**Background**

Technical schools and small workshops want to teach and run pick-and-place work on a real machine, not a toy. They need a compact six-axis industrial robot arm on a pedestal, with a pneumatic gripper. It stands on a slotted table and works from an existing controller cabinet. About 200 are to be built a year by a small machine builder.

**Goals**

- Carry 3 kg at the tool flange, hand included, eight hours a day.
- Touch the table top with the gripper pointing straight down, its wrist 550 mm from the waist axis.
- Turn at least 280° at the waist. Waist, shoulder and elbow reach 120°/s, and the three wrist axes 200°/s.
- Return to a taught point within ±0.1 mm.
- Grip metal blocks 40 mm wide and up to 0.5 kg.
- Hold its pose and its workpiece when the electric supply fails, and know its position when the supply returns.
- Let a technician change worn parts and restore each joint's zero with hand tools.

**Constraints**

- Tool interface: ISO 9409-1-31.5-4-M5.
- Table: slots at 30 mm pitch with M6 nuts. The foot takes at most 450 x 450 mm of table.
- The cell's fixtures are laid out for an arm whose mounting face is 150 mm above the table.
- Mass, complete with pedestal: at most 60 kg, the table's limit.
- Cabinet: 230 V single phase, driving six servo axes of 1,250 W together. Air: 5 to 6 bar.
- No motor or signal wiring may run outside the moving links, where students could snag it.
- Indoors, dry, 5 to 40 °C.
- Moulds must open in one straight pull, without slides. Assembly is by hand.

---

**What the joints must carry**

I take the 3 kg payload's centre 100 mm ahead of the flange. The arm's own weight is an estimate until the first castings are weighed. Because the arm works all day, holding torque is compared with the rated torque, not the peak.

**1. Link lengths follow from picking off the table**

- The shoulder axis is 150 + 344 = 494 mm above the table. Wrist centre to fingertip is 240 mm, so with the tool down the wrist is 254 mm below the shoulder.
- The upper arm swings 90° each way from upright. With it level, links of 400 and 366 mm reach 400 + √(366² − 254²) = 664 mm.
- Links of 320 and 300 mm would span the distance when straight, but with the upper arm level they reach only 320 + √(300² − 254²) = 480 mm.

**2. Reducers without backlash**

Three arcminutes of play at the waist, typical of a planetary gearbox, moves the flange 882 mm away by 0.8 mm. Every joint therefore has a housed strain-wave reducer with a crossed-roller output bearing. Belts sit only on the fast side, where the reducer divides their error by 50 to 100.

**3. Six motors within 1,250 W**

The motors turn at 3,000 rpm. Rated torque is motor torque x ratio x 0.75 efficiency, or the reducer's average limit if that is lower.

| Joint | Motor, overall ratio | Speed | Holding need | Rated | Reducer's average limit |
|---|---|---|---|---|---|
| J1 waist | 400 W, 100 | 180°/s | acceleration only | 95 N m | 113 N m |
| J2 shoulder | 400 W, 120 | 150°/s | 29 payload + about 70 arm | 114 N m | 140 N m |
| J3 elbow | 200 W, 100 | 180°/s | 17 payload + about 18 arm | 48 N m | 64 N m |
| J4 forearm roll | 100 W, 80 | 225°/s | about 7 N m, wrist bent | 19 N m | 34 N m |
| J5 wrist bend | 100 W, 80 | 225°/s | about 7 N m | 14 N m | 14 N m |
| J6 tool roll | 50 W, 50 | 360°/s | 1.5 N m, load 50 mm off centre | 6 N m | 9 N m |

J2 has the least to spare. Its peak of 194 N m leaves about 95 N m for acceleration.

**4. Forks at shoulder, elbow and wrist**

- A joint held from one side would put all the tilt on the reducer's bearing. In a fork, the waist drive's peak of 162 N m becomes a couple of 162 / 0.15 = 1.1 kN between two bearings 150 mm apart at J2.
- The second bearing sits on a hollow steel ring, and the wires pass through it.
- That bearing floats on its ring with 0.025 mm of clearance, so the reducer alone locates the joint endways.
- At J2 its outer ring is pressed in by 0.05 mm. Warmed by 40 K, the aluminium outgrows the steel by 125 x 9.7e-6 x 40 = 0.049 mm, so retaining compound is added.

**5. Motors inside the links**

- J2's motor lies in the upper arm's hub. Outside the cheek its 112 mm would add to a shoulder already 232 mm wide.
- J3's motor lies across the upper arm, 180 mm from the elbow axis. J5's lies across the forearm, 127.5 mm behind the wrist. In line with their reducers they would stick out by 96 and 92 mm.
- J1 and J4 use hollow reducers with the motor beside them, which leaves the axis free for wires.
- Belted motors sit on 6 mm aluminium plates with slots giving 4 mm of travel. Jack screws tension J1, J4 and J5; J3's plate lies open under its cover.

**6. Wires that twist instead of sliding**

- Jacketed 6 mm cables stand about 180° of twist a metre. For 90° at J2 they need 500 mm of free length, more than the 400 mm between J2 and J3.
- I use loose greased wires no thicker than 1.4 mm in limp sleeves. At 800° a metre they shear about as much as the thick cable does at 180° (1.4 x 800 ≈ 6 x 180).
- Foam grips hold the wires on both sides of J1 to J5; none cross J6.
- Acetal sleeves keep them off fast shafts and steel edges.
- Banks of in-line sockets divide the loom into three lengths, so a worn length is changed alone. The last length is the J6 motor's own leads and is changed with that motor.

**7. Hollow castings for the links**

Base, shoulder, upper arm, elbow, forearm and wrist body are sand castings in A356, with walls of about 5 to 7 mm. A billet for the upper arm would be at least 530 x 158 x 152 mm, or 34 kg, and its closed inside could not be milled. Sand cores make that inside. The main outer faces have 1 to 3° of draft; seats, joint faces and bores are milled. The waist reducer stands on a deck 15 mm thick, milled to 10 mm under the reducer itself, because that plate carries the whole arm's tilting moment.

**8. Covers and small pieces**

- Domes, arm covers and forearm covers are ABS with 3 mm walls, drawn straight off the link. One forearm cover fits both sides.
- The flat elbow cap is printed in PA12, which saves a mould.
- Rings, J6 hub and tool flange are turned from C45.
- The pedestal is welded S235. Its top is faced after welding, since heat pulls the plate out of flat.

**9. Holding, knowing and limiting position**

- Every motor has a spring-applied brake and a multi-turn absolute encoder. A lithium cell in the rear box keeps the turn counts.
- A 4 mm pin joins both links at the zero of J1 to J5. A ground gauge does the same at J6.
- J1, J2, J3 and J5 have buffered stops. J4 and J6 are limited in software.

**10. The hand**

A 0.5 kg block accelerated at 10 m/s² with friction of 0.2 needs 0.5 x 19.8 / 0.4 = 25 N a jaw. The bought gripper gives 42 N by air at 5 bar, and its closing spring adds 25 N. Its fingers open to 48 mm and close to 32 mm. With no current, the valve keeps air on the closing side.

A power cut can stop the compressor too, and air alone would then let the block drop. The spring by itself must therefore give 2 x 0.5 x 9.81 / 0.4 = 24.5 N a jaw, twice the bare need because the friction of 0.2 is a guess. It is ordered with 25 N on a 40 mm block and at most 30 N with the jaws open, so air at 5 bar still opens them with 42 - 30 = 12 N. The spring makes the gripper 16 mm longer and 80 g heavier, and that weight comes out of the 3 kg.

**Bought parts**

Motors, reducers, bearings, belts, pulleys, seals, stop rollers and pins, connectors, valve, gripper, air fittings and screws.

**Making**

- Sand cast, mill and paint the six link castings.
- Laser-cut the plates; bend the rear box and the clamps.
- Turn the rings, adapters and sleeves.
- Mould the covers.

**Assembly and service**

1. Weld, face and paint the pedestal.
2. Screw the J1 reducer under the shoulder and set both on the base. Slide the J1 motor in from the rear and bolt the base down.
3. Lower the upper arm between the cheeks. Push in the J2 motor and reducer from the far side, then fit the ring and bearing from the near side.
4. Build forearm, wrist and J6 on the bench. Join them to the elbow and lower that into the upper fork.
5. Fit the J3 reducer, ring and bearing, then the J4 and J3 motors and belts.
6. Complete the wiring, set the zeros, and close the covers.
7. Add the hand and run in with 3 kg.

To change the J1 or J4 belt, the loom is unplugged and its ends are drawn through the belt. No wire is cut.

**Check against the brief**

- 3 kg all day: holding is met on calculated torque, with 99 of 114 N m at J2; J2 to be confirmed once the arm is weighed. The r.m.s. torque of a working cycle, accelerations included, isn't shown and must be worked out for each joint before release.
- Tool-down reach of 550 mm: 664 mm as drawn; to be checked again once J2's stronger stops are sized, as they may take no more than 10° of its swing.
- Waist 280°: met, 330°.
- Speeds: met, at least 150°/s where 120 are asked and 225°/s where 200 are.
- ±0.1 mm: to be tested.
- 40 mm, 0.5 kg block: met by calculation.
- Supply failure: met for position while the back-up cell lasts; it feeds 0.4 mA, and its capacity and changing interval must still be set. Met by calculation for grip, as the gripper's spring alone gives 25 N a jaw where 24.5 N are needed; that leaves only 2% for the spring's tolerance, so 25 N must be ordered as its least force. Pose is to be tested: J2's brake must hold 99 / 120 = 0.83 N m at the motor.
- Service with hand tools: met for belts, loom and zeros; missed for the three second bearings, which are pressed in with retaining compound and need heat and a puller. Each must instead sit in a steel cartridge that is screwed into its fork and changed whole; how much the fork's bore and rim must grow for it, above all at J3, and where the zero holes close to the bearings then go, have to be worked out.
- Tool flange, table slots and 150 mm mounting height: met, with four M5 on a 31.5 mm circle, M6 screws in rows 30 and 120 mm apart, and a pedestal 150 mm high.
- Foot: met, 400 x 400 mm.
- 60 kg: about 53 kg by the drawn volumes; to be weighed, as castings may come out heavier.
- 230 V, 1,250 W, 5 to 6 bar: met.
- Wiring inside the links: met. Along the moving links, only the gripper's coiled air hose runs outside.
- 5 to 40 °C: to be tested, above all the fit of the J2 bearing's steel cartridge in its aluminium fork, once that cartridge is drawn. J2's motor may hold 99 / 114 = 87% of its rated torque inside a closed hub; how hot it gets there at 40 °C has to be worked out first.
- Straight-pull moulds and hand assembly: met; each casting parts on one plane, and the covers have at least 0.75° of draft.
- 200 a year: not shown; the hours of milling, wiring and assembly for about four arms a week are still to be added up.

**Weak spots**

- The loom's life is a calculation, not a test. It remains a wearing part.
- The stops take the drives' peak torque, not a crash at full speed and reach, estimated at 20 to 35 J. The controller's limits and the brakes must prevent that. Someone teaching the arm may stand within its reach, so the stops of J1 to J3 must also be sized to halt it fully loaded at full speed; the buffers' stroke has to be worked out and will cost some range, of which the waist has 330 - 280 = 50° to spare but J2 only 90 - 80 = 10°, as the tool-down reach at 80° is 394 + √(366² − 323²) = 566 mm. The model below still has the weaker stops and pressed-in bearings, and it can't be released for building until both are put right.
- Thick spots in the shoulder and elbow may hold small shrinkage voids. The first castings are to be cut open.

design.py (build123d, millimetres) builds the pieces and their assembly, and ends with product, the parts list, where each made piece names the folder of its shop programs. Part 1 of 5:

FILE: design.py
"""Six-axis industrial arm for 3 kg, on its pedestal, with a pneumatic gripper."""

import math
from bisect import bisect
from functools import cache
from itertools import accumulate
from typing import NamedTuple

from build123d import *


ADD, CUT, KEEP = Mode.ADD, Mode.SUBTRACT, Mode.INTERSECT
UP, DOWN, NEAR, FAR, FRONT, REAR = (0, 0, 1), (0, 0, -1), (0, -1, 0), (0, 1, 0), (-1, 0, 0), (1, 0, 0)
CENTRE = [(0, 0)]

# Metric screws: pitch, clearance hole, counterbore, socket head across, key
PITCH = {3: 0.5, 4: 0.7, 5: 0.8, 6: 1, 8: 1.25, 10: 1.5, 12: 1.5}
CLEAR = {3: 3.4, 4: 4.5, 5: 5.5, 6: 6.6, 8: 9, 10: 11}
SUNK = {3: 6.5, 4: 8, 5: 9.5}
HEAD = {3: 5.5, 4: 7, 5: 8.5, 6: 10, 8: 13, 10: 16}
HEX_KEY = {3: 2.5, 4: 3, 5: 4, 6: 5, 8: 6, 10: 8}
BUTTON = {3: (5.7, 1.65, 2), 4: (7.6, 2.2, 2.5)}
WASHER = {4: (4.3, 9, 0.8), 5: (5.3, 10, 1), 6: (6.4, 12, 1.6), 10: (10.5, 20, 2)}  # ISO 7089


class Bolts(NamedTuple):
    """Like screws, whose tapped holes open at level along the axis of out; the heads bear grip further out."""
    m: int
    length: int
    grip: float
    out: tuple
    level: float
    spots: list
    wall: float = 0  # of a hole that is tapped through
    head: str = "Screw"

    @property
    def points(self):
        return [point(self.out, self.level, spot) for spot in self.spots]

    @property
    def depth(self):
        return (self.wall or self.length - self.grip) + 2.5 * PITCH[self.m]

    @property
    def drilled(self):
        return self.depth + 2 * PITCH[self.m]

    @property
    def core(self):
        return round(self.m - PITCH[self.m], 1)


class Servo(NamedTuple):
    """AC servo motor: mounting face at z = 0, shaft along +z, sockets or leads toward +x."""
    watts: int
    torque: float
    frame: int
    flange: int
    stator: int
    brake: int
    encoder: int
    pilot: int
    spots: list
    m: int
    shaft: int
    shaft_length: int
    outlet: int
    plugged: bool
    grams: int

    @property
    def drum(self):
        return {60: 56, 40: 38}[self.frame]

    @property
    def plugs(self):
        """Where power and encoder leave the brake's housing."""
        out, apart = (5, PLUG_PITCH / 2) if self.plugged else (3.5, -3.2)
        return [(self.drum / 2 + out, side * apart, -self.stator - self.outlet) for side in (-1, 1)]


class Cup(NamedTuple):
    """Housed cup-type strain-wave reducer: output face at z = 0, input toward +z."""
    size: int
    ratio: int
    body: int
    flange: int
    reach: int
    thick: int
    spots: list
    m: int
    output: int
    bearing: int
    out_spots: list
    out_m: int
    bore: int
    flexspline: int
    pilot: int
    shaft: int
    shaft_end: int
    belted: bool
    grams: int

    @property
    def back(self):
        return self.reach + self.thick


class Hollow(NamedTuple):
    """Hollow-shaft strain-wave reducer: face of the fixed hub at z = 0, output ring toward +z."""
    size: int
    ratio: int
    hub: int
    hub_length: int
    hub_pilot: int
    hub_spots: list
    ring: int
    length: int
    ring_pilot: int
    ring_spots: list
    ring_m: int
    spigot: int
    flexspline: int
    shaft: int
    bore: int
    shaft_end: int
    grams: int


class Pulley(NamedTuple):
    """HTD pulley: z = 0 is the middle of the belt, the hub lies toward -z and the keyway toward +x."""
    pitch: int
    teeth: int
    belt: int
    bore: int
    flanged: bool
    hub: int
    hub_length: float
    set_m: int
    set_length: int

    @property
    def tip(self):
        return self.pitch * self.teeth / math.pi - HTD[self.pitch][0]

    @property
    def half(self):
        return self.belt / 2 + 1.75

    @property
    def set_level(self):
        """In the hub, or sunk in a groove where that is only a boss."""
        return -self.half - self.hub_length / 2 if self.hub_length > self.set_m else 0


class Support(NamedTuple):
    """Second bearing of a forked joint, with its hollow ring; z = 0 is the foot of the ring."""
    code: int
    bore: int
    outside: int
    width: int
    pilot: int
    collar: int
    collar_length: float
    groove: float
    clip: float
    land: float
    inside: float
    opening: int
    foot: float
    spots: list
    sleeve_spots: list
    press: float
    grams: int

    @property
    def length(self):
        return self.collar_length + self.width + self.clip + self.land

    @property
    def groove_levels(self):
        start = self.collar_length + self.width + FLOAT
        return start, start + self.clip + 0.15

    @property
    def sleeve_bolts(self):
        return Bolts(3, 14, 10.5, UP, self.foot, self.sleeve_spots, self.foot)


class Saddle(NamedTuple):
    """Sheet clamp: its feet lie on z = 0, and the lines run along y."""
    inside: int
    height: int

    @property
    def spots(self):
        return grid((-self.inside / 2 - 8, self.inside / 2 + 8), [0])

    @property
    def reach(self):
        return self.inside / 2 + 13


def point(way, level, spot):
    """The point at level along the axis of way; spot gives its other two coordinates."""
    values = list(spot)
    values.insert([abs(v) for v in way].index(1), level)
    return Vector(*values)


def circle(pcd, count, start=0.0):
    return [polar(pcd / 2, start + 360 * k / count) for k in range(count)]


def polar(radius, angle):
    return radius * math.cos(math.radians(angle)), radius * math.sin(math.radians(angle))


def grid(xs, ys):
    return [(x, y) for x in xs for y in ys]


def shifted(spots, origin, angle=0.0):
    """Spots turned by angle and carried to origin."""
    c, s = polar(1, angle)
    return [(origin[0] + c * x - s * y, origin[1] + s * x + c * y) for x, y in spots]


# Axes
PEDESTAL, SHOULDER_HEIGHT, UPPER_ARM, FOREARM, WRIST = 150, 344, 400, 366, 116

DRAFT, MOULD_DRAFT, STOCK, LEAD = 1.5, 0.75, 2.5, 0.5
PILOT_PLAY, PRESS, RECESS, SEAM = 0.03, 0.02, 1.5, 0.3
ACETAL_PRESS, RUBBER_PRESS = 0.1, 0.3
RING_RECESS, EDGE_BREAK = 3, 0.4
COVER_FILLET = 2  # in the inside corners of domes and arm covers
SHUT_OFF = 4  # lean of a mould's steel where it shuts on steel
RELIEF_D, RELIEF_DEPTH = 12, 0.6  # in a cover's seat, for the vestige of the cover's gate
# A second bearing floats on its steel ring (g6), so that the reducer alone locates the joint; its outer ring, of play C3, is pressed in and stays tight 40 K warmer
FLOAT, SLIDE = 0.3, 0.025
ZERO_HOLE, ZERO_DEPTH = 4, 6  # at each joint's zero a 4 mm pin goes into both links: through holes at J1, J2, J3 and J5, into notches at J4; J6 has a gauge

PLUG_LENGTH, PLUG_DEPTH, PLUG_PITCH, LEAD_SOCKET = 14, 6, 11.6, 16
SERVO_400 = Servo(400, 1.27, 60, 7, 58, 32, 22, 50, circle(70, 4, 45), 5, 14, 30, 19, True, 1600)
SERVO_200 = Servo(200, 0.64, 60, 7, 42, 32, 22, 50, circle(70, 4, 45), 5, 14, 30, 14, True, 1200)
SERVO_100 = Servo(100, 0.32, 40, 5, 48, 26, 18, 30, circle(46, 2, 45), 4, 8, 25, 8, True, 600)
SERVO_50 = Servo(50, 0.16, 40, 5, 38, 26, 18, 30, circle(46, 2, 45), 4, 8, 25, 8, False, 480)
J1_GEAR = Hollow(25, 80, 86, 18, 66, circle(77, 12, 15), 115, 40, 90, circle(102, 12), 4, 4, 64, 38, 29, 36, 1900)
J2_GEAR = Cup(25, 120, 86, 107, 36, 10, circle(96, 8, 22.5), 5, 63, 16, circle(42, 8), 8, 20, 64, 67, 14, 29, False, 1500)
J3_GEAR = Cup(20, 100, 72, 93, 28, 10, circle(82, 6), 5, 52, 13, circle(32, 8, 22.5), 6, 14, 51, 56, 14, 56, True, 1050)
J4_GEAR = Hollow(17, 50, 62, 16, 46, circle(54, 6, 30), 80, 36, 60, circle(72, 8, 22.5), 3, 3, 44, 25, 19, 28, 850)
J5_GEAR = Cup(14, 80, 56, 73, 22, 7, circle(65, 6, 30), 4, 38, 10, circle(23, 6), 4, 11, 36, 40, 8, 47, True, 480)
J6_GEAR = Cup(14, 50, 56, 73, 22, 7, circle(65, 6), 4, 38, 10, circle(23, 6), 4, 11, 36, 40, 8, 15, False, 430)
GEAR_LIMITS = {1: (113, 178), 2: (140, 217), 3: (64, 107), 4: (34, 44), 5: (14, 30), 6: (9, 23)}  # N m that each reducer bears, on average and at a start
J2_SUPPORT = Support(6820, 100, 125, 13, 100, 106, 8, 98, 2, 3.5, 93, 80, 4, circle(86, 6), circle(86, 3, 30), 0.05, 310)
J3_SUPPORT = Support(6813, 65, 85, 10, 70, 70, 7.5, 63.8, 1.5, 4, 57, 43, 4, circle(50, 6), circle(50, 2, 90), 0.035, 130)
J5_SUPPORT = Support(6810, 50, 65, 7, 54, 54, 8, 49, 1.5, 3.5, 43.5, 31, 4, circle(37, 4, 45), circle(37, 2), 0.03, 52)
HTD = {5: (1.14, 3.2, 2.2, 1.7), 3: (0.76, 1.9, 1.25, 1.2)}  # pitch less tip diameter, groove width and depth, belt's back
KEYS = {8: (3, 5.2), 14: (5, 9), 25: (3, 13.7), 38: (5, 21)}  # shaft: key's width, and its top from the axis; 40 frame servos have a 3 mm key on their 8 mm shaft
LOOSE_KEYS = {400: 14, 50: 12}  # watts of the motors whose shafts go through a seal: length of the key DIN 6885 A, which is laid in afterward
# In each stage two flanges on one pulley guide the belt, and it slides sideways onto the other, which is plain
PULLEY_40_5M, PULLEY_32_5M = Pulley(5, 40, 12, 38, True, 52, 6, 4, 5), Pulley(5, 32, 12, 14, False, 30, 6, 4, 6)
PULLEY_24_5M, PLAIN_24_5M = Pulley(5, 24, 9, 14, True, 28, 7.5, 4, 5), Pulley(5, 24, 9, 14, False, 28, 1.5, 4, 6)
PULLEY_25_3M, PLAIN_25_3M = Pulley(3, 25, 6, 8, True, 18, 4.5, 3, 3), Pulley(3, 25, 6, 8, False, 18, 4.5, 3, 3)
PULLEY_40_3M = Pulley(3, 40, 6, 25, False, 34, 5.5, 3, 3)
J1_CENTRES, J3_CENTRES, J4_CENTRES, J5_CENTRES = 84.8, 180, 37.6, 127.5  # of belts 350-5M, 480-5M, 174-3M and 330-3M
PLATE, SLOT_TRAVEL = 6, 4  # motor plates

# Pedestal; the screws sit at the 30 mm pitch of the table's slots
FLOOR_PLATE, FLOOR_THICK, TOP_PLATE, TOP_THICK, PLATE_CORNER = 400, 10, 250, 11, 5
TOP_STOCK = 1  # faced off after welding
COLUMN, COLUMN_WALL = 150, 5
VENT = 110
TABLE_BOLTS = Bolts(6, 20, FLOOR_THICK + WASHER[6][2], UP, 0, grid((-165, -135, -15, 15, 135, 165), (-175, 175)))
TABLE_SLOT = 22, 7.5
TABLE_Z = TABLE_BOLTS.length - TABLE_BOLTS.grip  # the screws reach down to z = 0, into the table's T-nuts
BASE_Z = TABLE_Z + PEDESTAL
J2_Z = BASE_Z + SHOULDER_HEIGHT
J3_Z = J2_Z + UPPER_ARM

# Base, from the middle of its underside
FOOT, FOOT_THICK, BASE_D, BASE_TOP, BASE_WALL = 222, 18, 208, 183, 6
DECK_UNDER, DECK_TOP, DECK_PLATE = 163, 173, 179
BOX_HALF, BOX_BOTTOM, BOX_TOP, BOX_START, BOX_END = 75, 8, 170, 124, 224
SHEET, SPIGOT_END, END_PLATE, THROAT_HALF, THROAT_FLOOR = 2, 138, 10, 66, 16
FOOT_BOLTS = Bolts(10, 30, FOOT_THICK + WASHER[10][2], UP, 0, grid((-97, 97), (-97, 97)), TOP_THICK)
FOOT_FLAT = 83  # where the milled corners of the foot begin
DOWELS, DOWEL, DOWEL_LENGTH = [(-72, -97), (72, 97)], 6, 20  # a round pin and a diamond pin
J1_MOTOR_Z = 130
LEDGES, LEDGE_Y, LEDGE_THICK, LEDGE_CUTTER = [(74, 88), (124, SPIGOT_END)], 38, 12, 20  # in the throat, under the motor's plate
ZERO_POST, ZERO_POST_TOP = ((-2, 14), (-92, -82)), 206  # under the skirt
J1_HUB_BOLTS = Bolts(4, 20, DECK_TOP - DECK_UNDER, DOWN, DECK_TOP, J1_GEAR.hub_spots)
J1_PLATE_BOLTS = Bolts(5, 16, PLATE + WASHER[5][2], UP, J1_MOTOR_Z, grid([131], (-48, 48)))
KEY_HOLE, J1_PLATE_END = 9.5, 122  # the plate's screws are reached through the roof, under the hood
BAR_BOLTS = Bolts(4, 14, PLATE, REAR, SPIGOT_END, grid((-58, 58), [J1_MOTOR_Z - 7]))
J1_TENSION_BOLT = Bolts(3, 30, SPIGOT_END + PLATE - J1_PLATE_END, REAR, J1_PLATE_END, [(0, J1_MOTOR_Z + PLATE / 2)])
STOP_ROLLER = (10.2, 22, 13)  # of J2: taller than its lug, and 3 mm wider all round than its screw's head
J1_ROLLER = (STOP_ROLLER[0], 19, STOP_ROLLER[2])  # slimmer, so that the cast skirt turns clear of it
J1_STOP_BOLT = Bolts(10, 30, J1_ROLLER[2], UP, BASE_TOP, [(116, 0)], BASE_TOP - DECK_UNDER)
SEAT_X = ((BOX_START + SPIGOT_END) / 2, BOX_END - END_PLATE / 2)
HOOD_BOLTS = {(x, side): Bolts(4, 8, SHEET, (0, side, 0), side * (BOX_HALF - SHEET), grid([x], (30, 90, 150)), BOX_HALF - SHEET - THROAT_HALF, "Button screw")
              for x in SEAT_X for side in (-1, 1)}
FLOOR_BOLTS = {x: Bolts(4, 8, SHEET, DOWN, BOX_BOTTOM + SHEET, grid([x], (-56, 56)), head="Button screw") for x in SEAT_X}
ROOF_BOLTS = {x: Bolts(4, 8, SHEET, UP, BOX_TOP - SHEET, [(x, 62)], head="Button screw") for x in SEAT_X}
LUG_THICK, LUG_REACH, LUG_BARREL, LOOM_CLIP, LOOM_CLIP_Y = 0.8, 14, 4.4, (20, 26, 12), -48
LOOM_CLIP_Z = THROAT_FLOOR + LOOM_CLIP[1] / 2
BASE_EARTH_BOLT = Bolts(4, 6, LUG_THICK, UP, THROAT_FLOOR, [(SEAT_X[0], 28)])
LOOM_EARTH_BOLTS = Bolts(4, 6, LUG_THICK, FAR, -THROAT_HALF, grid([SEAT_X[0]], (56, 68)))
HOOD_EARTH_BOLT = Bolts(4, 8, SHEET + LUG_THICK, UP, BOX_TOP - SHEET - LUG_THICK, [(190, -20)], head="Button screw")
TRAY_EARTH_BOLT = Bolts(4, 8, SHEET + LUG_THICK, FAR, BOX_HALF - SHEET - LUG_THICK, [(190, 140)], head="Button screw")
LOOM_CLIP_BOLT = Bolts(4, 6, 1.6, UP, THROAT_FLOOR, [(SEAT_X[0], -28)])
THROAT_THREADS = [FLOOR_BOLTS[SEAT_X[0]]._replace(spots=BASE_EARTH_BOLT.spots + LOOM_CLIP_BOLT.spots), HOOD_BOLTS[SEAT_X[0], -1]._replace(spots=LOOM_EARTH_BOLTS.spots)]
LOOM_SADDLE, BANK_SADDLE, CLAMP_WIDTH, CLAMP_SHEET = Saddle(24, 16), Saddle(46, 23), 10, 1  # over the lines, and over a bank of in-line sockets
BASE_BANK_AT = (-26, 129)
BASE_BANK_BOLTS = Bolts(4, 6, CLAMP_SHEET, FRONT, BOX_END - END_PLATE, shifted(BANK_SADDLE.spots, BASE_BANK_AT))
ROBOT_CABLE, ROBOT_GLAND, VALVE_LEAD = 17, 25, 3.5
SOCKET_AT, SOCKET_WINDOW = (10, 80), (36, 84)  # cut-out of a size 16B heavy-duty connector
SOCKET_BOLTS = Bolts(4, 12, 4, REAR, BOX_END, shifted(grid((-16, 16), (-51.5, 51.5)), SOCKET_AT), END_PLATE)
UNION_BOLTS = Bolts(10, 10, 0, REAR, BOX_END, [(-52, 48), (-52, 68)], END_PLATE)
GLAND_BOLT = Bolts(12, 8, 0, REAR, BOX_END, [(-30, 30)], END_PLATE)
GAUGE_THICK = 4
GAUGE_BOLT = Bolts(4, 8, GAUGE_THICK, FRONT, BOX_END - END_PLATE, [(58, 120)])
VALVE_AT, VALVE_THICK = (180, 58), 18
VALVE_BOLTS = Bolts(3, 25, VALVE_THICK + SHEET, NEAR, SHEET - BOX_HALF, shifted([(-7, -18), (7, 18)], VALVE_AT))
BOARD_AT, BOARD_SIZE, BOARD_THICK, STANDOFF, STANDOFF_HOLE = (175, 14), (66, 104), 1.6, 10, 4.2
BOARD_HOLES = grid((-28, 28), (-47, 47))
BOARD_BOLTS = Bolts(3, 6, BOARD_THICK, UP, BOX_BOTTOM + STANDOFF, shifted(BOARD_HOLES, BOARD_AT))
CELL_AT, CELL_PEGS, CELL_PEG = (0, 30), [(-23.2, 6), (23.2, -6)], 2.6  # of the cell's holder
CABINET_SOCKET, ENCODER_SOCKETS = (0, 8), {1: (-14, -6), **{n: (8 * n - 28, -30) for n in range(2, 7)}}

# Shoulder, from J2; rows are height, front, rear, half width and fullness
SKIRT_BOTTOM = BASE_TOP + 1 - SHOULDER_HEIGHT
SHOULDER_ROWS = [(-166, -104, 104, 104, 2), (-146, -104, 103, 103.5, 2), (-124, -101, 99, 103, 2.2), (-100, -96, 97, 104, 2.6),
                 (-75, -91, 97, 107, 3.3), (-48, -86, 96, 111, 4.2), (-24, -83, 90, 114, 4.8)]
CHEEK_R, CHEEK_TOP, DOME_HALF, DOME_FULLNESS, SHOULDER_WALL = 81, 77, 116, 5, 5.5
SCOOP_AT, SCOOP_R, SCOOP_EDGE = (-128, -65), 70, 4
SHOULDER_GAP, SHOULDER_FLOOR, CHEEK_FACE = 57.5, -81, 75
FLOOR_SLOPE = 7  # behind J2, where the arm lies back on its stop
DOME_ARC_AT, DOME_ARC_R, DOME_WALL, DOME_SEAT = (0, 13), 110, 3, 111
DOME_RELIEF_AT = (0, CHEEK_TOP - 1)  # it ends under the dome's rim
J1_RING_Z = DECK_TOP + J1_GEAR.length - SHOULDER_HEIGHT
J1_FLANGE_TOP, J1_FLANGE_THICK = J1_RING_Z + 12, 11
J1_RING_BOLTS = Bolts(4, 30, J1_GEAR.length - J1_GEAR.hub_length, DOWN, J1_RING_Z, J1_GEAR.ring_spots, J1_FLANGE_TOP - J1_RING_Z)
SKIRT_BOSSES, J1_LUG_HALF, J1_LUG_END = [((-10, -113), 22), ((13, -109), 12)], 13, 117
SKIRT_BOSS_Y, SKIRT_BOSS_EDGE = -108, 1.5
SKIRT_THREAD = Bolts(4, 5, 1, NEAR, SKIRT_BOSS_Y, [SKIRT_BOSSES[1][0]])  # for the user's hose clip
SKIRT_ZERO = (6, -145)
POST_ZERO = (SKIRT_ZERO[0], SKIRT_ZERO[1] + SHOULDER_HEIGHT)
J2_ZERO = (30.5, 61)  # under the near dome
CAP_PILOT, CAP_PLAY, CAP_FLANGE, CAP_SEAT, CAP_CROWN, CAP_BOSS = 110, 0.1, 130, 68, 98, 106
J2_OUTPUT_Y, J2_MOTOR_TURN = 92, 67.5
J2_CAP_BOLTS = Bolts(5, 16, 6, FAR, CAP_SEAT, circle(120, 8, 22.5), CAP_SEAT - SHOULDER_GAP)
J2_OUT_BOLTS = Bolts(8, 16, CAP_CROWN - J2_OUTPUT_Y, FAR, J2_OUTPUT_Y, shifted(J2_GEAR.out_spots, (0, 0), J2_MOTOR_TURN))
BRIDGE_Y, BRIDGE_THICK, BRIDGE_R, BRIDGE_HALF, LOOM_Y = 95, 4, 42, 34, -87.5
BRIDGE_TAPER_Z = -55  # below it the bridge narrows, to stay clear of the dome
LINER_THICK, LINER_OVERHANG = 1, 6
TIE_HALF, TIE_Z, TIE_SIZE, TIE_FRONT = 17.5, -77, (1.2, 4.8), LOOM_Y + 7
BRIDGE_BOLTS = Bolts(4, 30, BRIDGE_Y + BRIDGE_THICK - CHEEK_FACE, NEAR, -CHEEK_FACE, grid((-23, 23), [-64]), head="Button screw")
SHOULDER_EARTH_BOLT = Bolts(4, 8, LUG_THICK, NEAR, -CHEEK_FACE, [(42, -78)])
NEAR_DOME_BOLT = Bolts(4, 16, DOME_SEAT - BRIDGE_Y - BRIDGE_THICK, NEAR, -BRIDGE_Y - BRIDGE_THICK, CENTRE, BRIDGE_THICK)
FAR_DOME_BOLT = Bolts(4, 10, DOME_SEAT - CAP_BOSS, FAR, CAP_BOSS, CENTRE)

# Upper arm, from J2
HUB_R, HEAD_R, BOW_R, BACK_R, BACK_SLOPES = 76, 54, 500, 500, (-2, 8.5)
HUB_HALF, ARM_HALF, FLARE, FLARE_R, ARM_EDGE, ARM_WALL = 54, 95, (107, 172), 55, 9, 5
ARM_GAP, CROTCH_Z, ARM_RIM, COVER_START, COVER_WALL = 52.5, 270, 76, 157, 3
ARM_WEB, HUB_FACE, HUB_INNER, FAR_PAD, ADAPTER_SEAT, ADAPTER_PILOT = 59, 56, 45, 65, 38, 84
J2_MOTOR_Y, J3_OUTPUT_Y, J3_MOTOR_Y, J3_BELT_SLANT = 33, -35, -61, 8.5
J3_AT = (0, UPPER_ARM)
J3_MOTOR_AT = shifted([(0, -J3_CENTRES)], J3_AT, J3_BELT_SLANT)[0]
J3_PLATE_SPOTS = [*grid((-17, 17), [-43]), *grid((-11, 11), [43])]  # the upper pair lies between the strands of the belt
J2_FLANGE_BOLTS = Bolts(5, 30, J2_OUTPUT_Y - J2_GEAR.reach - ADAPTER_SEAT, FAR, ADAPTER_SEAT, shifted(J2_GEAR.spots, (0, 0), J2_MOTOR_TURN), 12)
J2_RING_BOLTS = Bolts(3, 10, J2_SUPPORT.foot, NEAR, RING_RECESS - HUB_FACE, J2_SUPPORT.spots)
J2_STOP_R, OVERRUN = 93, 3  # the stops of J2 and J5, and the rear one of J3, lie so many degrees past the ranges
J2_STOP_BOLT = Bolts(10, 30, STOP_ROLLER[2], NEAR, -HUB_FACE, [(0, J2_STOP_R)], 18, "Stop screw")
J2_LUG_TOP, J2_LUG_END = -polar(J2_STOP_R, OVERRUN)[1] - STOP_ROLLER[1] / 2, J2_STOP_R + 4
ARM_ZERO, GATE_FLAT = (41, 82), 0.7 - HUB_R
J3_FLANGE_BOLTS = Bolts(5, 20, J3_GEAR.thick, NEAR, J3_OUTPUT_Y - J3_GEAR.reach, shifted(J3_GEAR.spots, J3_AT), 10.5)
J3_PLATE_BOLTS = Bolts(4, 14, PLATE + WASHER[4][2], NEAR, J3_MOTOR_Y, shifted(J3_PLATE_SPOTS, J3_MOTOR_AT, J3_BELT_SLANT))
ARM_COVER_SPOTS = [(-22, 165), (73, 165), (-20, 275), (65, 275), (-30, 338), (55, 342)]
ARM_COVER_BOLTS = {side: Bolts(3, 10, 4, (0, side, 0), side * ARM_RIM, ARM_COVER_SPOTS) for side in (-1, 1)}
CORNER_BOSS, WALL_BOSS = 12, 9  # of the covers' screws
ARM_GATE_X, ARM_RELIEF_RUN = 25, 6
ARM_RELIEF_AT = (ARM_GATE_X, COVER_START + RELIEF_D / 2)
ARM_CLAMP_AT, ARM_BANK_AT, LOW_PAD, LOW_BOSS = (14, 262), (18, 214), 62, 11
ARM_CLAMP_BOLTS = Bolts(4, 8, CLAMP_SHEET, FAR, FAR_PAD, shifted(LOOM_SADDLE.spots, ARM_CLAMP_AT))
ARM_BANK_BOLTS = Bolts(4, 6, CLAMP_SHEET, FAR, FAR_PAD, shifted(BANK_SADDLE.spots, ARM_BANK_AT), FAR_PAD - LOW_PAD)
BANK_PLATE_BOLTS = Bolts(4, 10, FAR_PAD - LOW_PAD, FAR, LOW_PAD, grid(ARM_BANK_BOLTS.spots[0][:1], (184, 200)), LOW_PAD - ARM_GAP)
ARM_EARTH_BOLT = Bolts(4, 8, LUG_THICK, FAR, FAR_PAD, [(50, ARM_CLAMP_AT[1])])
ONWARD_EARTH_BOLTS = Bolts(4, 8, LUG_THICK, FAR, LOW_PAD, grid(ARM_BANK_BOLTS.spots[0][:1], (226, 238)), LOW_PAD - ARM_GAP)
STOP_PLAY, SLEEVE_LENGTH = 0.2, 30
J3_STOPS, J3_PIN, J3_STOP_LENGTH, J3_BUFFER = shifted([(6, -96), (50, -81.5)], J3_AT), 12, 120, 22  # the front one keeps the rolled forearm off the upper arm
J3_ZERO = (26, -46)  # from J3, under the far cover

# Elbow, from J3
ELBOW_FRONT, ELBOW_REAR, ELBOW_TOP, ELBOW_BOTTOM, ELBOW_HALF, ELBOW_EDGE, ELBOW_WALL = -88, 42, 68, -54, 49, 7, 5.5
ELBOW_FACE, ELBOW_CAP = 50.5, 6
J4_WALL, J3_WALL, J4_MOTOR_X = 7, 7, -50
BELT_WINDOW, BELT_WINDOW_AT = 22, (-68, 20)  # in the far side, over the strands of the J4 belt
J3_OUT_BOLTS = Bolts(6, 16, J3_WALL, FAR, J3_OUTPUT_Y, J3_GEAR.out_spots)
J3_RING_BOLTS = Bolts(3, 10, J3_SUPPORT.foot, FAR, ELBOW_FACE - RING_RECESS, J3_SUPPORT.spots, 7)
J4_HUB_BOLTS = Bolts(4, 16, J4_WALL, REAR, ELBOW_FRONT, J4_GEAR.hub_spots)
J4_PLATE_BOLTS = Bolts(4, 14, PLATE + WASHER[4][2], REAR, J4_MOTOR_X - PLATE, grid((-29, 29), [49.5]))
J4_PLATE_HALF = 21
J4_TENSION_BOLT = Bolts(3, 10, ELBOW_TOP - 3.5 - J4_CENTRES - J4_PLATE_HALF, UP, J4_CENTRES + J4_PLATE_HALF, [(J4_MOTOR_X - PLATE / 2, 0)])  # sunk in the roof
ELBOW_EARTH_BOLT = Bolts(4, 8, LUG_THICK, REAR, 30, [(37, 26)])
ELBOW_CAP_BOLTS = Bolts(3, 10, 2.8, REAR, ELBOW_REAR, [(-42, 60), (42, 60), (-30, -35), (30, -35)])

# Forearm, from the wrist centre
NOSE_R, TAIL_R, TAIL_X, FOREARM_FACE, FOREARM_HALF, FOREARM_EDGE, FOREARM_WALL = 48, 57, 172, 53, 82, 25, 5
FORK_GAP, FORK_ROOT = 39, 91
FOREARM_WEB = 6  # under the covers
NECK_END = FOREARM + ELBOW_FRONT - 1
NECK_D, BELL_D, BELL_STEP = 91, 99, 2
J4_RING_X = FOREARM + ELBOW_FRONT - J4_GEAR.length
J4_FLANGE_FRONT = J4_RING_X - 11
J5_OUTPUT_Y = J5_GEAR.reach - FOREARM_FACE
J4_NOTCH, J4_NOTCH_FLOOR, J5_ZERO = 8, 46.5, (38, 0)  # both on the far side
J4_RING_BOLTS = Bolts(3, 30, J4_GEAR.length - J4_GEAR.hub_length, REAR, J4_RING_X, J4_GEAR.ring_spots, J4_RING_X - J4_FLANGE_FRONT)
J5_FLANGE_BOLTS = Bolts(4, 16, J5_GEAR.thick, NEAR, -FOREARM_FACE, J5_GEAR.spots)
J5_PLATE_SPOTS, J5_PLATE_SIZE = grid((-17, 17), (-31, 31)), (54, 76)
J5_PLATE_BOLTS = Bolts(4, 12, PLATE + WASHER[4][2], NEAR, -FOREARM_FACE, shifted(J5_PLATE_SPOTS, (J5_CENTRES, 0)), FOREARM_WEB)
BLOCK_X, BLOCK_SIZE = 167, (9, 30, 8)
BLOCK_BOLTS = Bolts(3, 14, BLOCK_SIZE[2], NEAR, -FOREARM_FACE, grid([BLOCK_X], (-10, 10)))
TENSION_X, TENSION_Y = J5_CENTRES + J5_PLATE_SIZE[0] / 2, -FOREARM_FACE - PLATE / 2
TENSION_BOLT = Bolts(3, 25, BLOCK_X + BLOCK_SIZE[0] / 2 - TENSION_X, REAR, TENSION_X, [(TENSION_Y, 0)])
FOREARM_COVER_SPOTS = [(x, side * z) for x, z in ((24, 41), (100, 45), (182, 48)) for side in (-1, 1)]
FOREARM_COVER_BOLTS = {side: Bolts(3, 10, 4, (0, side, 0), side * FOREARM_FACE, FOREARM_COVER_SPOTS) for side in (-1, 1)}
FOREARM_RELIEF_AT = (TAIL_X + TAIL_R + 2, 0)  # it ends under the cover's rim
FOREARM_CLAMP_X, FOREARM_WINDOW_X = 127, 135
FOREARM_EARTH_BOLTS = Bolts(4, 6, LUG_THICK, FAR, FOREARM_FACE, grid([112], (-33, 33)), FOREARM_WEB)
FOREARM_CLAMP_BOLTS = Bolts(4, 8, CLAMP_SHEET, FAR, FOREARM_FACE, shifted(LOOM_SADDLE.spots, (FOREARM_CLAMP_X, 0), 90), FOREARM_WEB)
KEEL_THREADS = [Bolts(4, 6, 1, DOWN, 1 - radius, grid([x], (-46, 46))) for x, radius in ((0, NOSE_R), (TAIL_X, TAIL_R))]  # in the underside, for the user's fittings
KEEL_SINK = 5  # countersink of these holes
AIR_PAD_Z = 58
AIR_BOLTS = Bolts(10, 8, 0, UP, AIR_PAD_Z, grid([168], (-9, 9)), 8)
J5_STOPS, J5_PIN, J5_STOP_LENGTH, J5_BUFFER = grid([72], (-31, 31)), 8, 100, 14

# Wrist and hand; lengths along J6 count from the wrist centre
BARREL_R, WRIST_HALF, WRIST_NOSE, WRIST_FRONT = 43, 37, 73, 46
J5_WALL, J6_MOTOR, J6_SPIGOT, WRIST_BORE = 5, 62, (60, 5), 56
WRIST_EARTH_BOLT = Bolts(4, 8, LUG_THICK, FRONT, 27, CENTRE)  # behind the J6 motor
TOOL_FLANGE, TOOL_THICK, TOOL_BORE = 56, 14, 10
HUB_RIM, HUB_BOSS = 3, (38, 7)  # of the hub between the J6 reducer and the tool flange
TOOL_PILOT, TOOL_RECESS, TOOL_DOWEL = (40, 4), (20, 4), 5  # ISO 9409-1-31.5-4-M5
J6_OUTPUT = WRIST - TOOL_THICK
J6_BACK = J6_OUTPUT - J6_GEAR.back
DISC_D, DISC_THICK, MOUNT_SIZE, MOUNT_RADIUS, GRIPPER_SIZE = 60, 15, (16, 62, 54), 4, (62, 62, 36)  # the gripper's closing spring lies between its cylinder and its jaws
DISC_END = WRIST + DISC_THICK
MOUNT_END = DISC_END + MOUNT_SIZE[0]
GRIPPER_END = MOUNT_END + GRIPPER_SIZE[0]
JAW_Y, JAW_WIDTH, JAW_STROKE, JAW_PROUD = 19, 18, 8, 1
FINGER_LENGTH, FINGER_HEIGHT, FINGER_BLADE, FINGER_FOOT = 30, 36, 6, 6
J5_OUT_BOLTS = Bolts(4, 12, J5_WALL, FAR, J5_OUTPUT_Y, J5_GEAR.out_spots)
J5_RING_BOLTS = Bolts(3, 10, J5_SUPPORT.foot, FAR, WRIST_HALF - RING_RECESS, J5_SUPPORT.spots)
ADAPTER_BOLTS = Bolts(3, 25, 18, FRONT, -WRIST_FRONT, [polar(32.5, angle) for angle in (30, 150, 210, 330)])
J6_FLANGE_BOLTS = Bolts(4, 14, J6_GEAR.thick, FRONT, -J6_BACK, J6_GEAR.spots)
J6_HUB_BOLTS = Bolts(4, 10, 2.5, FRONT, -J6_OUTPUT, J6_GEAR.out_spots)  # their heads stay clear of the tool flange
TOOL_BOLTS = Bolts(3, 8, 4, FRONT, -J6_OUTPUT - HUB_RIM, circle(47, 6), HUB_RIM + RECESS)
DISC_BOLTS = Bolts(5, 16, 9.5, FRONT, -WRIST, circle(31.5, 4, 45), TOOL_THICK - HUB_BOSS[1])
TOOL_DOWEL_AT, TOOL_DOWEL_LENGTH, DISC_SPIGOT = (31.5 / 2, 0), 24, (20, 3)
SMALL_DOWEL, HUB_DOWEL_AT, FINGER_DOWELS = (3, 8), polar(47 / 2, 30), grid([JAW_Y + 2.5], (-7, 7))
GRIPPER_DOWEL, GRIPPER_DOWELS = (4, 10), grid((-25, 25), [0])
GAUGE_SLOT, GAUGE_CUTTER = (GAUGE_THICK + 0.02, 6, 7), 3  # width, depth and length of the zero slots under the nose and the tool flange
MOUNT_BOLTS = Bolts(4, 20, 11.5, FRONT, -DISC_END, grid((-8, 8), (-22.5, 22.5)))
GRIPPER_BOLTS = Bolts(4, 20, 11.5, REAR, -MOUNT_END, grid((-22, 22), (-10, 10)))
FINGER_BOLTS = {side: Bolts(3, 10, FINGER_FOOT, FRONT, -GRIPPER_END - JAW_PROUD, grid([side * (JAW_Y - 3)], (-6, 6))) for side in (-1, 1)}
GRIPPER_PORTS = [(-MOUNT_END - 20, y) for y in (-12, 12)]


# The loom is of loose, greased robot wires: strands of 0.08 mm in ETFE, none over 1.4 mm across, with no common screen or jacket. The wires of each line lie in a limp
# woven sleeve. P is a motor's power and brake, E its encoder, G the earth of the link after that joint, and A an air tube
LINE_D = {"P": 4, "E": 3, "G": 3, "A": 4}
FLEX_BEND = 20  # of the spans that move: 14 times the thickest wire
# The lines lie in a round bundle through J1, in two layers up the cheek, in two rows through J2, and in a honeycomb through J3 and J4
ROUND_CORE, ROUND_RING, LANE = 5.8, 13.8, 4.1
ROUND = dict(zip("P5 G1 A0 P4 P2 E2 P3 G2 P6 A1 E6 E5 E4 E3".split(), circle(ROUND_CORE, 4) + circle(ROUND_RING, 10)))
LAYERS = dict(zip("E6 E5 E4 E3 A1 A0 G2 P6 P5 P4 P3 P2 E2 G1".split(), grid([k * LANE for k in range(-3, 4)], (-LANE / 2, LANE / 2))))
ROW_R, ROW_WIDTH, ROW_SLIT, ROW_ENDS = 33.5, 12, 6, (J2_MOTOR_TURN - 10, 124)
INNER_ROW, OUTER_ROW = {"P4": 95, "P6": 103, "A0": 111, "E3": 118, "E5": 124}, {"P3": 92, "P5": 99, "G2": 105.5, "A1": 112, "E4": 118.5, "E6": 124}
ROW = {"E2": polar(ROW_R, J2_MOTOR_TURN - 10), "P2": polar(ROW_R, J2_MOTOR_TURN + 10),
       **{line: polar(ROW_R + side * LANE / 2, angle) for side, row in ((-1, INNER_ROW), (1, OUTER_ROW)) for line, angle in row.items()}}
J4_BUNDLE = dict(zip("E5 A0 A1 E6 P6 G4 P5".split(), CENTRE + circle(2 * LANE, 6, 30)))
J3_BUNDLE = J4_BUNDLE | dict(zip("E4 P4 G3".split(), shifted(circle(2 * LANE, 6, 210), (0, -LANE))))
J5_BUNDLE = {"P6": (-1, -3.2), "E6": (-1, 3.2), "G5": (3, 0)}
# The loom comes apart in three lengths: at a bank of in-line sockets in the rear box, in the upper arm and in the forearm. Every plug and lug passes the sleeves
BANK_SLOTS = grid((-16.5, -5.5, 5.5, 16.5), (6, 17))
BANKS = {"forearm": {"P6": (-PLUG_PITCH / 2, 7), "E6": (PLUG_PITCH / 2, 7)}, "base": dict(zip("P6 P5 P4 P3 P2".split(), BANK_SLOTS)),
         "upper arm": dict(zip("P4 P6 E4 E6 E5 A1 P5 A0".split(), BANK_SLOTS))}
FOREARM_LEADS, FOREARM_BANK = BANKS["forearm"] | {"G5": (0, 13)}, 15  # the saddle grips these leads, and their sockets lie so far behind it


# Features, for use inside BuildPart

def across(way, level):
    """The sketch plane at level along the axis of way; its x and y are the other two coordinates."""
    plane = (Plane.YZ, Plane.XZ, Plane.XY)[[abs(v) for v in way].index(1)]
    return Plane(point(way, level, (0, 0)), plane.x_dir, plane.z_dir)


def raised(sketch, way, start, end, mode=ADD, taper=0.0):
    """Extrudes a sketch that lies at start to end; taper narrows it on the way."""
    run = point(way, end - start, (0, 0))
    faces = [face if face.normal_at().dot(run) > 0 else -face for face in sketch.faces()]
    extrude(faces, run.length, taper=taper, mode=mode)


def rounds(way, d, start, end, spots=CENTRE, mode=ADD, taper=0.0):
    with BuildSketch(across(way, start)) as plan:
        with Locations(*spots):
            Circle(d / 2)
    raised(plan.sketch, way, start, end, mode, taper)


def block(way, us, vs, start, end, radius=0.0, mode=ADD, taper=0.0):
    """A prism along the axis of way, over the ranges us and vs of the other two coordinates."""
    with BuildSketch(across(way, start)) as plan:
        with Locations((sum(us) / 2, sum(vs) / 2)):
            Rectangle(abs(us[1] - us[0]), abs(vs[1] - vs[0]))
        if radius:
            fillet(plan.vertices(), radius)
    raised(plan.sketch, way, start, end, mode, taper)


def turned(profile, way=UP, spots=CENTRE, mode=ADD):
    """Revolves a closed profile of (diameter, level) about the axis of way through each spot."""
    with BuildPart(mode=Mode.PRIVATE) as solid:
        section = Face(Wire.make_polygon([point(way, level, (d / 2, 0)) for d, level in profile]))
        revolve(section, Axis((0, 0, 0), way))
    with Locations(*[point(way, 0, spot) for spot in spots]):
        add(solid.part, mode=mode)


def bore(way, d, mouth, floor, spots=CENTRE, lead=LEAD):
    """A machined seat with a lead-in at its mouth."""
    inward = math.copysign(1, floor - mouth)
    turned([(0, mouth), (d + 2 * lead, mouth), (d, mouth + inward * lead), (d, floor), (0, floor)], way, spots, CUT)


def drilled(way, d, mouth, depth, spots):
    """Blind holes that end in the drill's point; way points out of them."""
    floor = mouth - sum(way) * depth
    turned([(0, mouth), (d, mouth), (d, floor), (0, floor - sum(way) * 0.18 * d)], way, spots, CUT)


def tapped(*sets):
    for bolts in sets:
        level = lambda depth: bolts.level - sum(bolts.out) * depth
        turned([(0, level(0)), (bolts.m, level(0)), (bolts.m, level(bolts.depth)), (bolts.core, level(bolts.depth)),
                (bolts.core, level(bolts.drilled)), (0, level(bolts.drilled + 0.18 * bolts.core))], bolts.out, bolts.spots, CUT)


def cleared(*sets, sunk=0.0, draft=0.0):
    """Clearance holes through the grip of these screws, and counterbores over it."""
    for bolts in sets:
        seat = bolts.level + sum(bolts.out) * bolts.grip
        rounds(bolts.out, CLEAR[bolts.m], bolts.level, seat, bolts.spots, CUT, -draft)
        if sunk:
            rounds(bolts.out, SUNK[bolts.m], seat, seat + sum(bolts.out) * sunk, bolts.spots, CUT, -draft)


def chamfered(profile, size=LEAD):
    """A closed profile of (diameter, level) with its marked corners, (diameter, level, True), broken."""
    out = []
    for k, (d, level, *marked) in enumerate(profile):
        if not marked:
            out.append((d, level))
            continue
        for other in (profile[k - 1], profile[(k + 1) % len(profile)]):
            step = Vector((other[0] - d) / 2, other[1] - level).normalized() * size
            out.append((d + 2 * step.X, level + step.Y))
    return out


def vee(d, level, depth=2):
    """The raceway of a rolling bearing, as points of a rising profile."""
    return [(d, level - depth), (d + 2 * depth, level), (d, level + depth)]


def key(shaft, start, end):
    width, top = KEYS[shaft]
    block(UP, (shaft / 2 - 1, top), (-width / 2, width / 2), start, end)


def keyway(shaft, start, end):
    width, top = KEYS[shaft]
    block(UP, (0, top + 0.2), (-width / 2 - 0.01, width / 2 + 0.01), start, end, mode=CUT)


def notch(way, mouth, depth, spot, length):
    """A zero notch, cut along x."""
    with BuildSketch(across(way, mouth)) as plan:
        with Locations(spot):
            SlotCenterToCenter(length, ZERO_HOLE)
    raised(plan.sketch, way, mouth, mouth - depth, CUT)


def hexagon(way, flats, start, end):
    with BuildSketch(across(way, start)) as plan:
        RegularPolygon(flats / 2, 6, major_radius=False)
    raised(plan.sketch, way, start, end)


def hull(first, second, span):
    """Lines and arcs round two circles of these radii, at the origin and span along x."""
    lean = math.degrees(math.asin((second - first) / span))
    (ax, ay), (bx, by) = polar(first, 90 + lean), polar(second, 90 + lean)
    with BuildSketch() as plan:
        with BuildLine():
            ThreePointArc((ax, ay), (-first, 0), (ax, -ay))
            Line((ax, -ay), (span + bx, -by))
            ThreePointArc((span + bx, -by), (span + second, 0), (span + bx, by))
            Line((span + bx, by), (ax, ay))
        make_face()
    return plan.sketch


@cache
def drafted_block(xs, zs, half, radius=6, draft=2):
    """A block that is widest at the parting plane y = 0."""
    with BuildPart() as part:
        block(FAR, xs, zs, 0, half, radius, taper=draft)
        mirror(about=Plane.XZ)
    return part.part


def fork_gap(way, half, root, tip, radius, bounds):
    """The room between two cheeks, from its rounded root to tip; it is drawn along the axis of way."""
    crown = math.copysign(half * math.tan(math.radians(2)), tip - root)
    corners = [(-half, 2 * tip - root), (-half, root + crown), (0, root), (half, root + crown), (half, 2 * tip - root)]
    with BuildPart(mode=Mode.PRIVATE) as part:
        with BuildSketch(across(way, -200)) as plan:
            Polygon(*[corner if way == REAR else corner[::-1] for corner in corners], align=None)
            fillet([v for v in plan.vertices() if abs(tuple(v)[way == REAR] - root - crown) < 0.01], radius)
        raised(plan.sketch, way, -200, 200)
        add(drafted_block(*bounds, half + 5), mode=KEEP)
    return part.part


# Pedestal

def make_floor_plate():
    with BuildPart() as part:
        block(UP, (-FLOOR_PLATE / 2, FLOOR_PLATE / 2), (-FLOOR_PLATE / 2, FLOOR_PLATE / 2), 0, FLOOR_THICK, PLATE_CORNER)
        chamfer(part.faces().sort_by(Axis.Z)[-1].edges(), EDGE_BREAK)
        rounds(UP, VENT, 0, FLOOR_THICK, mode=CUT)
        with BuildSketch():
            with Locations(*TABLE_BOLTS.spots):
                SlotOverall(*TABLE_SLOT)
        extrude(amount=FLOOR_THICK, mode=CUT)
    return part.part


def make_column():
    with BuildPart() as part:
        rounds(UP, COLUMN, FLOOR_THICK, PEDESTAL - TOP_THICK)
        rounds(UP, COLUMN - 2 * COLUMN_WALL, 0, PEDESTAL, mode=CUT)
    return part.part


def make_top_plate():
    with BuildPart() as part:
        block(UP, (-TOP_PLATE / 2, TOP_PLATE / 2), (-TOP_PLATE / 2, TOP_PLATE / 2), -TOP_THICK, 0, PLATE_CORNER)
        chamfer(part.faces().filter_by(Plane.XY).edges(), EDGE_BREAK)
        rounds(UP, VENT, -TOP_THICK, 0, mode=CUT)
        tapped(FOOT_BOLTS)
        rounds(UP, DOWEL - PRESS, -TOP_THICK, 0, DOWELS, CUT)
    return part.part


# Base

@cache
def base_skin():
    """The base as cast, with its stock; it is drawn upward from its underside."""
    barrel = BASE_D + BASE_TOP * math.tan(math.radians(1))
    with BuildPart() as part:
        block(UP, (-FOOT / 2, FOOT / 2), (-FOOT / 2, FOOT / 2), -STOCK, FOOT_THICK, 10, taper=DRAFT)
        rounds(UP, barrel, -STOCK, BASE_TOP + STOCK, taper=1)
        block(UP, (0, SPIGOT_END + 2 * STOCK), (-BOX_HALF - 3, BOX_HALF + 3), -STOCK, BOX_TOP, 4, taper=1)
        fillet([e for e in part.edges().filter_by(GeomType.CIRCLE) if abs(e.center().Z - FOOT_THICK) < 0.01 and e.radius > 50], 4)
        block(UP, (98, BOX_START + 3), (-17, 17), BOX_TOP, BASE_TOP + STOCK, 4, taper=3)
        rounds(UP, 24, FOOT_THICK, FOOT_THICK + 2, FOOT_BOLTS.spots, taper=10)
        rounds(UP, BASE_D - 2 * BASE_WALL - 4, BASE_TOP + STOCK, DECK_PLATE, mode=CUT, taper=10)
        block(UP, *ZERO_POST, DECK_PLATE, ZERO_POST_TOP, 2, taper=DRAFT)
    return part.part


@cache
def base_room():
    """The base's core: the barrel, the throat, and the hole in the deck."""
    inside = BASE_D - 2 * BASE_WALL
    with BuildPart() as part:
        rounds(UP, inside + 2, -STOCK, DECK_UNDER + 1, taper=1)
        fillet(part.edges().sort_by(Axis.Z)[-1], 5)
        block(REAR, (-THROAT_HALF, THROAT_HALF), (THROAT_FLOOR, DECK_UNDER), 60, SPIGOT_END + 2 * STOCK, 6)
        rounds(UP, J1_GEAR.hub + 6, DECK_UNDER + 1, DECK_UNDER - STOCK, mode=CUT, taper=20)
        for start, end in LEDGES:
            for side in (-1, 1):
                block(UP, (start, end + 2 * STOCK * (end == SPIGOT_END)), (side * LEDGE_Y, side * THROAT_HALF), J1_MOTOR_Z - LEDGE_THICK, J1_MOTOR_Z + STOCK, mode=CUT)
        rounds(UP, J1_GEAR.hub_pilot - 2 * STOCK, DECK_UNDER - 5, DECK_PLATE)
    return part.part


RIM_INSIDE = BASE_D - 2 * BASE_WALL - 8

def box_bolts(x):
    """The screws of the rear box round the spigot, or round the connector plate."""
    return FLOOR_BOLTS[x], ROOF_BOLTS[x], HOOD_BOLTS[x, -1], HOOD_BOLTS[x, 1]


def make_base():
    with BuildPart() as part:
        add(base_skin())
        add(base_room(), mode=CUT)
        block(UP, (-150, 150), (-150, 150), -STOCK, 0, mode=CUT)
        turned([(RIM_INSIDE, BASE_TOP), (300, BASE_TOP), (300, BASE_TOP + STOCK), (RIM_INSIDE, BASE_TOP + STOCK)], mode=CUT)
        rounds(UP, J1_GEAR.hub + 3, DECK_TOP, BASE_TOP, mode=CUT)
        bore(UP, J1_GEAR.hub_pilot + PILOT_PLAY, DECK_TOP, DECK_UNDER - STOCK)
        rounds(UP, J1_GEAR.hub + 1, DECK_UNDER - STOCK, DECK_UNDER, mode=CUT)
        block(REAR, (1 - THROAT_HALF, THROAT_HALF - 1), (J1_MOTOR_Z, J1_MOTOR_Z + LEDGE_CUTTER + 1), LEDGES[0][0] - 1, SPIGOT_END, LEDGE_CUTTER / 2, CUT)
        rounds(UP, KEY_HOLE, DECK_UNDER - 1, BOX_TOP, J1_PLATE_BOLTS.spots, CUT)
        for x, y in grid((-1, 1), (-1, 1)):
            block(UP, (x * FOOT_FLAT, x * FOOT / 2), (y * FOOT_FLAT, y * FOOT / 2), FOOT_THICK, FOOT_THICK + 3, mode=CUT)
        # Spigot for the rear box
        with BuildSketch(across(REAR, BOX_START)):
            with Locations((0, (BOX_TOP + BOX_BOTTOM) / 2)):
                Rectangle(200, 220)
                RectangleRounded(2 * (BOX_HALF - SHEET), BOX_TOP - BOX_BOTTOM - 2 * SHEET, 3, mode=CUT)
        extrude(amount=30, mode=CUT)
        block(REAR, (-100, 100), (0, BASE_TOP), SPIGOT_END, SPIGOT_END + 20, mode=CUT)
        cleared(J1_HUB_BOLTS, FOOT_BOLTS)
        bore(UP, DOWEL + 0.02, 0, FOOT_THICK, DOWELS)
        rounds(FAR, ZERO_HOLE, *ZERO_POST[1], [POST_ZERO], CUT)
        tapped(J1_PLATE_BOLTS, BAR_BOLTS, J1_STOP_BOLT, *THROAT_THREADS, *box_bolts(SEAT_X[0]))
    return part.part


def box_angle(side, level, free_y, free_z):
    """Half of the rear box: a sheet that lies inside level, and is bent along that side."""
    inward, half = math.copysign(SHEET / 2, free_z - level), side * (BOX_HALF - SHEET / 2)
    with BuildSketch(across(REAR, BOX_START + SEAM)) as section:
        with BuildLine():
            FilletPolyline((free_y, level + inward), (half, level + inward), (half, free_z), radius=1.5 * SHEET)
        trace(line_width=SHEET)
    raised(section.sketch, REAR, BOX_START + SEAM, BOX_END)


HOOD, TRAY = (-1, BOX_TOP, BOX_HALF, BOX_BOTTOM), (1, BOX_BOTTOM, SHEET + SEAM - BOX_HALF, BOX_TOP - SHEET - SEAM)
HOOD_HOLES = [*ROOF_BOLTS.values(), *(HOOD_BOLTS[x, -1] for x in SEAT_X), VALVE_BOLTS, HOOD_EARTH_BOLT]
TRAY_HOLES = [*FLOOR_BOLTS.values(), *(HOOD_BOLTS[x, 1] for x in SEAT_X), TRAY_EARTH_BOLT]


def make_box_hood():
    with BuildPart() as part:
        box_angle(*HOOD)
        cleared(*HOOD_HOLES)
    return part.part


def make_box_tray():
    with BuildPart() as part:
        box_angle(*TRAY)
        cleared(*TRAY_HOLES)
        rounds(UP, STANDOFF_HOLE, BOX_BOTTOM, BOX_BOTTOM + SHEET, BOARD_BOLTS.spots, CUT)
    return part.part


END_PLATE_SIZE = ((SHEET - BOX_HALF, BOX_HALF - SHEET), (BOX_BOTTOM + SHEET, BOX_TOP - SHEET))
WINDOW_SIZE = tuple((at - size / 2, at + size / 2) for at, size in zip(SOCKET_AT, SOCKET_WINDOW))


def make_connector_plate():
    with BuildPart() as part:
        block(REAR, *END_PLATE_SIZE, BOX_END - END_PLATE, BOX_END, 3)
        block(REAR, *WINDOW_SIZE, BOX_END - END_PLATE, BOX_END, 5.5, CUT)
        tapped(SOCKET_BOLTS, UNION_BOLTS, GLAND_BOLT, GAUGE_BOLT, BASE_BANK_BOLTS, *box_bolts(SEAT_X[1]))
    return part.part


def make_battery_board():
    """Junction of the encoder lines, with the cell that keeps the turn counts"""
    with BuildPart() as part:
        with BuildSketch():
            Rectangle(*BOARD_SIZE)
            with Locations(*BOARD_HOLES):
                Circle(1.6, mode=CUT)
            with Locations(*shifted(CELL_PEGS, CELL_AT)):
                Circle(CELL_PEG / 2, mode=CUT)
        extrude(amount=BOARD_THICK)
    return part.part


# Shoulder

def oval(z, front, rear, half, fullness):
    """A level section of the shoulder: an ellipse at fullness 2."""
    middle, reach = (front + rear) / 2, (rear - front) / 2
    lean = min(math.tan(math.radians(DRAFT)) * half, 0.3 * reach) * min(fullness - 2, 1)
    turns = [k * math.pi / 400 for k in range(401)]
    rise = [math.sin(t) ** (2 / fullness) if 0 < k < 400 else 0 for k, t in enumerate(turns)]
    fine = [Vector(middle + (reach - lean * r) * math.cos(t), half * r, z) for t, r in zip(turns, rise)]
    run = [0, *accumulate((b - a).length for a, b in zip(fine, fine[1:]))]
    marks = [(bisect(run, s := run[-1] * k / 16) - 1, s) for k in range(1, 16)]
    points = [fine[0], *(fine[i] + (fine[i + 1] - fine[i]) * ((s - run[i]) / (run[i + 1] - run[i])) for i, s in marks), fine[-1]]
    ways = [Vector(-lean, way * half).normalized() * (run[-1] / 16) for way in (1, -1)]
    edge = Edge.make_spline(points, ways, parameters=list(range(17)), scale=False)
    return Wire([edge, edge.mirror(Plane.XZ)])


@cache
def shoulder_body(wall=0.0):
    """Skirt, cheeks and domes as one body, wall under the outer skin, with the scoop in front."""
    rows = [(z, front + wall, rear - wall, half - wall, fullness) for z, front, rear, half, fullness in SHOULDER_ROWS]
    for angle in (0, 15, 30, 43, 55, 65, 73, 79, 83):
        c, s = polar(1, angle)
        rows.append(((CHEEK_TOP - wall) * s, (wall - CHEEK_R) * c, (CHEEK_R - wall) * c, (DOME_HALF - wall) * c ** (2 / DOME_FULLNESS), DOME_FULLNESS))
    scoop, flare = 2 * (SCOOP_R + wall), 2 * 130 * math.tan(math.radians(2))
    with BuildPart() as part:
        add(Solid.make_loft([oval(*row) for row in rows]))
        turned([(0, -130), (scoop + flare, -130), (scoop, 0), (scoop + flare, 130), (0, 130)], FAR, [SCOOP_AT], CUT)
        if not wall:
            fillet([edge for face in part.faces().filter_by(GeomType.CONE) for edge in face.edges() if abs(edge.center().Y) > 1], SCOOP_EDGE)
    return part.part


@cache
def shoulder_gap():
    """Its floor is level in front of J2, and falls behind it."""
    with BuildPart() as part:
        add(fork_gap(REAR, SHOULDER_GAP, SHOULDER_FLOOR, 100, 4, ((-115, 120), (-100, 100))))
        add(Rot(0, FLOOR_SLOPE, 0) * fork_gap(REAR, SHOULDER_GAP, SHOULDER_FLOOR, 100, 4, ((-20, 120), (-100, 20))))
    return part.part


@cache
def shoulder_skin():
    """The shoulder as cast, with its stock; it is parted at y = 0."""
    with BuildPart() as part:
        add(shoulder_body())
        add(drafted_block((-140, 140), (SKIRT_BOTTOM - STOCK - 2.5, 100), 130, draft=1), mode=KEEP)
        for side in (-1, 1):
            rounds(FAR, 2 * (DOME_ARC_R - 1), side * 125, side * (CHEEK_FACE + STOCK), [DOME_ARC_AT], CUT, 2)
        rounds(FAR, J2_SUPPORT.collar + 2, -80, 1 - SHOULDER_GAP, mode=CUT, taper=3)
        rounds(FAR, CAP_PILOT - 2 * STOCK, 80, SHOULDER_GAP - 1, mode=CUT, taper=3)
        # Stop lugs of J2 on the near cheek, and of J1 on the front of the skirt
        with BuildSketch(across(FAR, 1 - SHOULDER_GAP), mode=Mode.PRIVATE) as lugs:
            for side in (-1, 1):
                corners = [(J2_LUG_END, J2_LUG_TOP - 12), (J2_LUG_END, J2_LUG_TOP), (62, J2_LUG_TOP), (54, -50)]
                Polygon(*[(side * x, z) for x, z in corners][::side], align=None)
            fillet(lugs.vertices(), 2)
        raised(lugs.sketch, FAR, 1 - SHOULDER_GAP, -68, taper=3)
        add(drafted_block((-J1_LUG_END, -100), (SKIRT_BOTTOM - 3, SKIRT_BOTTOM + 11), J1_LUG_HALF, 2, 3))
        for spot, d in SKIRT_BOSSES:
            with BuildPart() as boss:
                rounds(FAR, d + 1.5, -99, SKIRT_BOSS_Y, [spot], taper=8)
                fillet(boss.edges().sort_by(Axis.Y)[0], SKIRT_BOSS_EDGE)
    return part.part


@cache
def skirt_room():
    """The core under the flange of J1."""
    with BuildPart() as part:
        add(shoulder_body(SHOULDER_WALL))
        block(UP, (-130, 130), (-130, 130), -170, J1_FLANGE_TOP - J1_FLANGE_THICK, mode=KEEP)
        rounds(UP, J1_GEAR.ring + 12, J1_FLANGE_TOP, J1_RING_Z - STOCK, mode=CUT, taper=15)
    return part.part


@cache
def cable_window():
    """Where the loom comes out of the near cheek; it runs on as a print."""
    with BuildPart() as part:
        block(FAR, (-19, 19), (-96, -71), -66, -120, 5, taper=2)
    return part.part


@cache
def waist_room():
    """The core between the flange of J1 and the floor, and the cable way up the near cheek."""
    with BuildPart() as part:
        add(shoulder_body(SHOULDER_WALL))
        block(UP, (-130, 130), (-130, 130), J1_FLANGE_TOP, SHOULDER_FLOOR - SHOULDER_WALL, mode=KEEP)
        with Locations(Rot(0, FLOOR_SLOPE, 0) * Pos(0, 0, SHOULDER_FLOOR - SHOULDER_WALL)):
            Box(260, 260, 40, align=(Align.CENTER, Align.CENTER, Align.MIN), mode=CUT)
        for side in (-1, 1):
            rounds(FAR, 2 * (DOME_ARC_R + SHOULDER_WALL), side * 125, side * (CHEEK_FACE - SHOULDER_WALL), [DOME_ARC_AT], CUT)
        block(UP, (-18, 18), (-95, -64), -112, -76, 5)
        add(cable_window())
        rounds(UP, 23, J1_RING_Z - STOCK - 1, J1_FLANGE_TOP + 1)
    return part.part
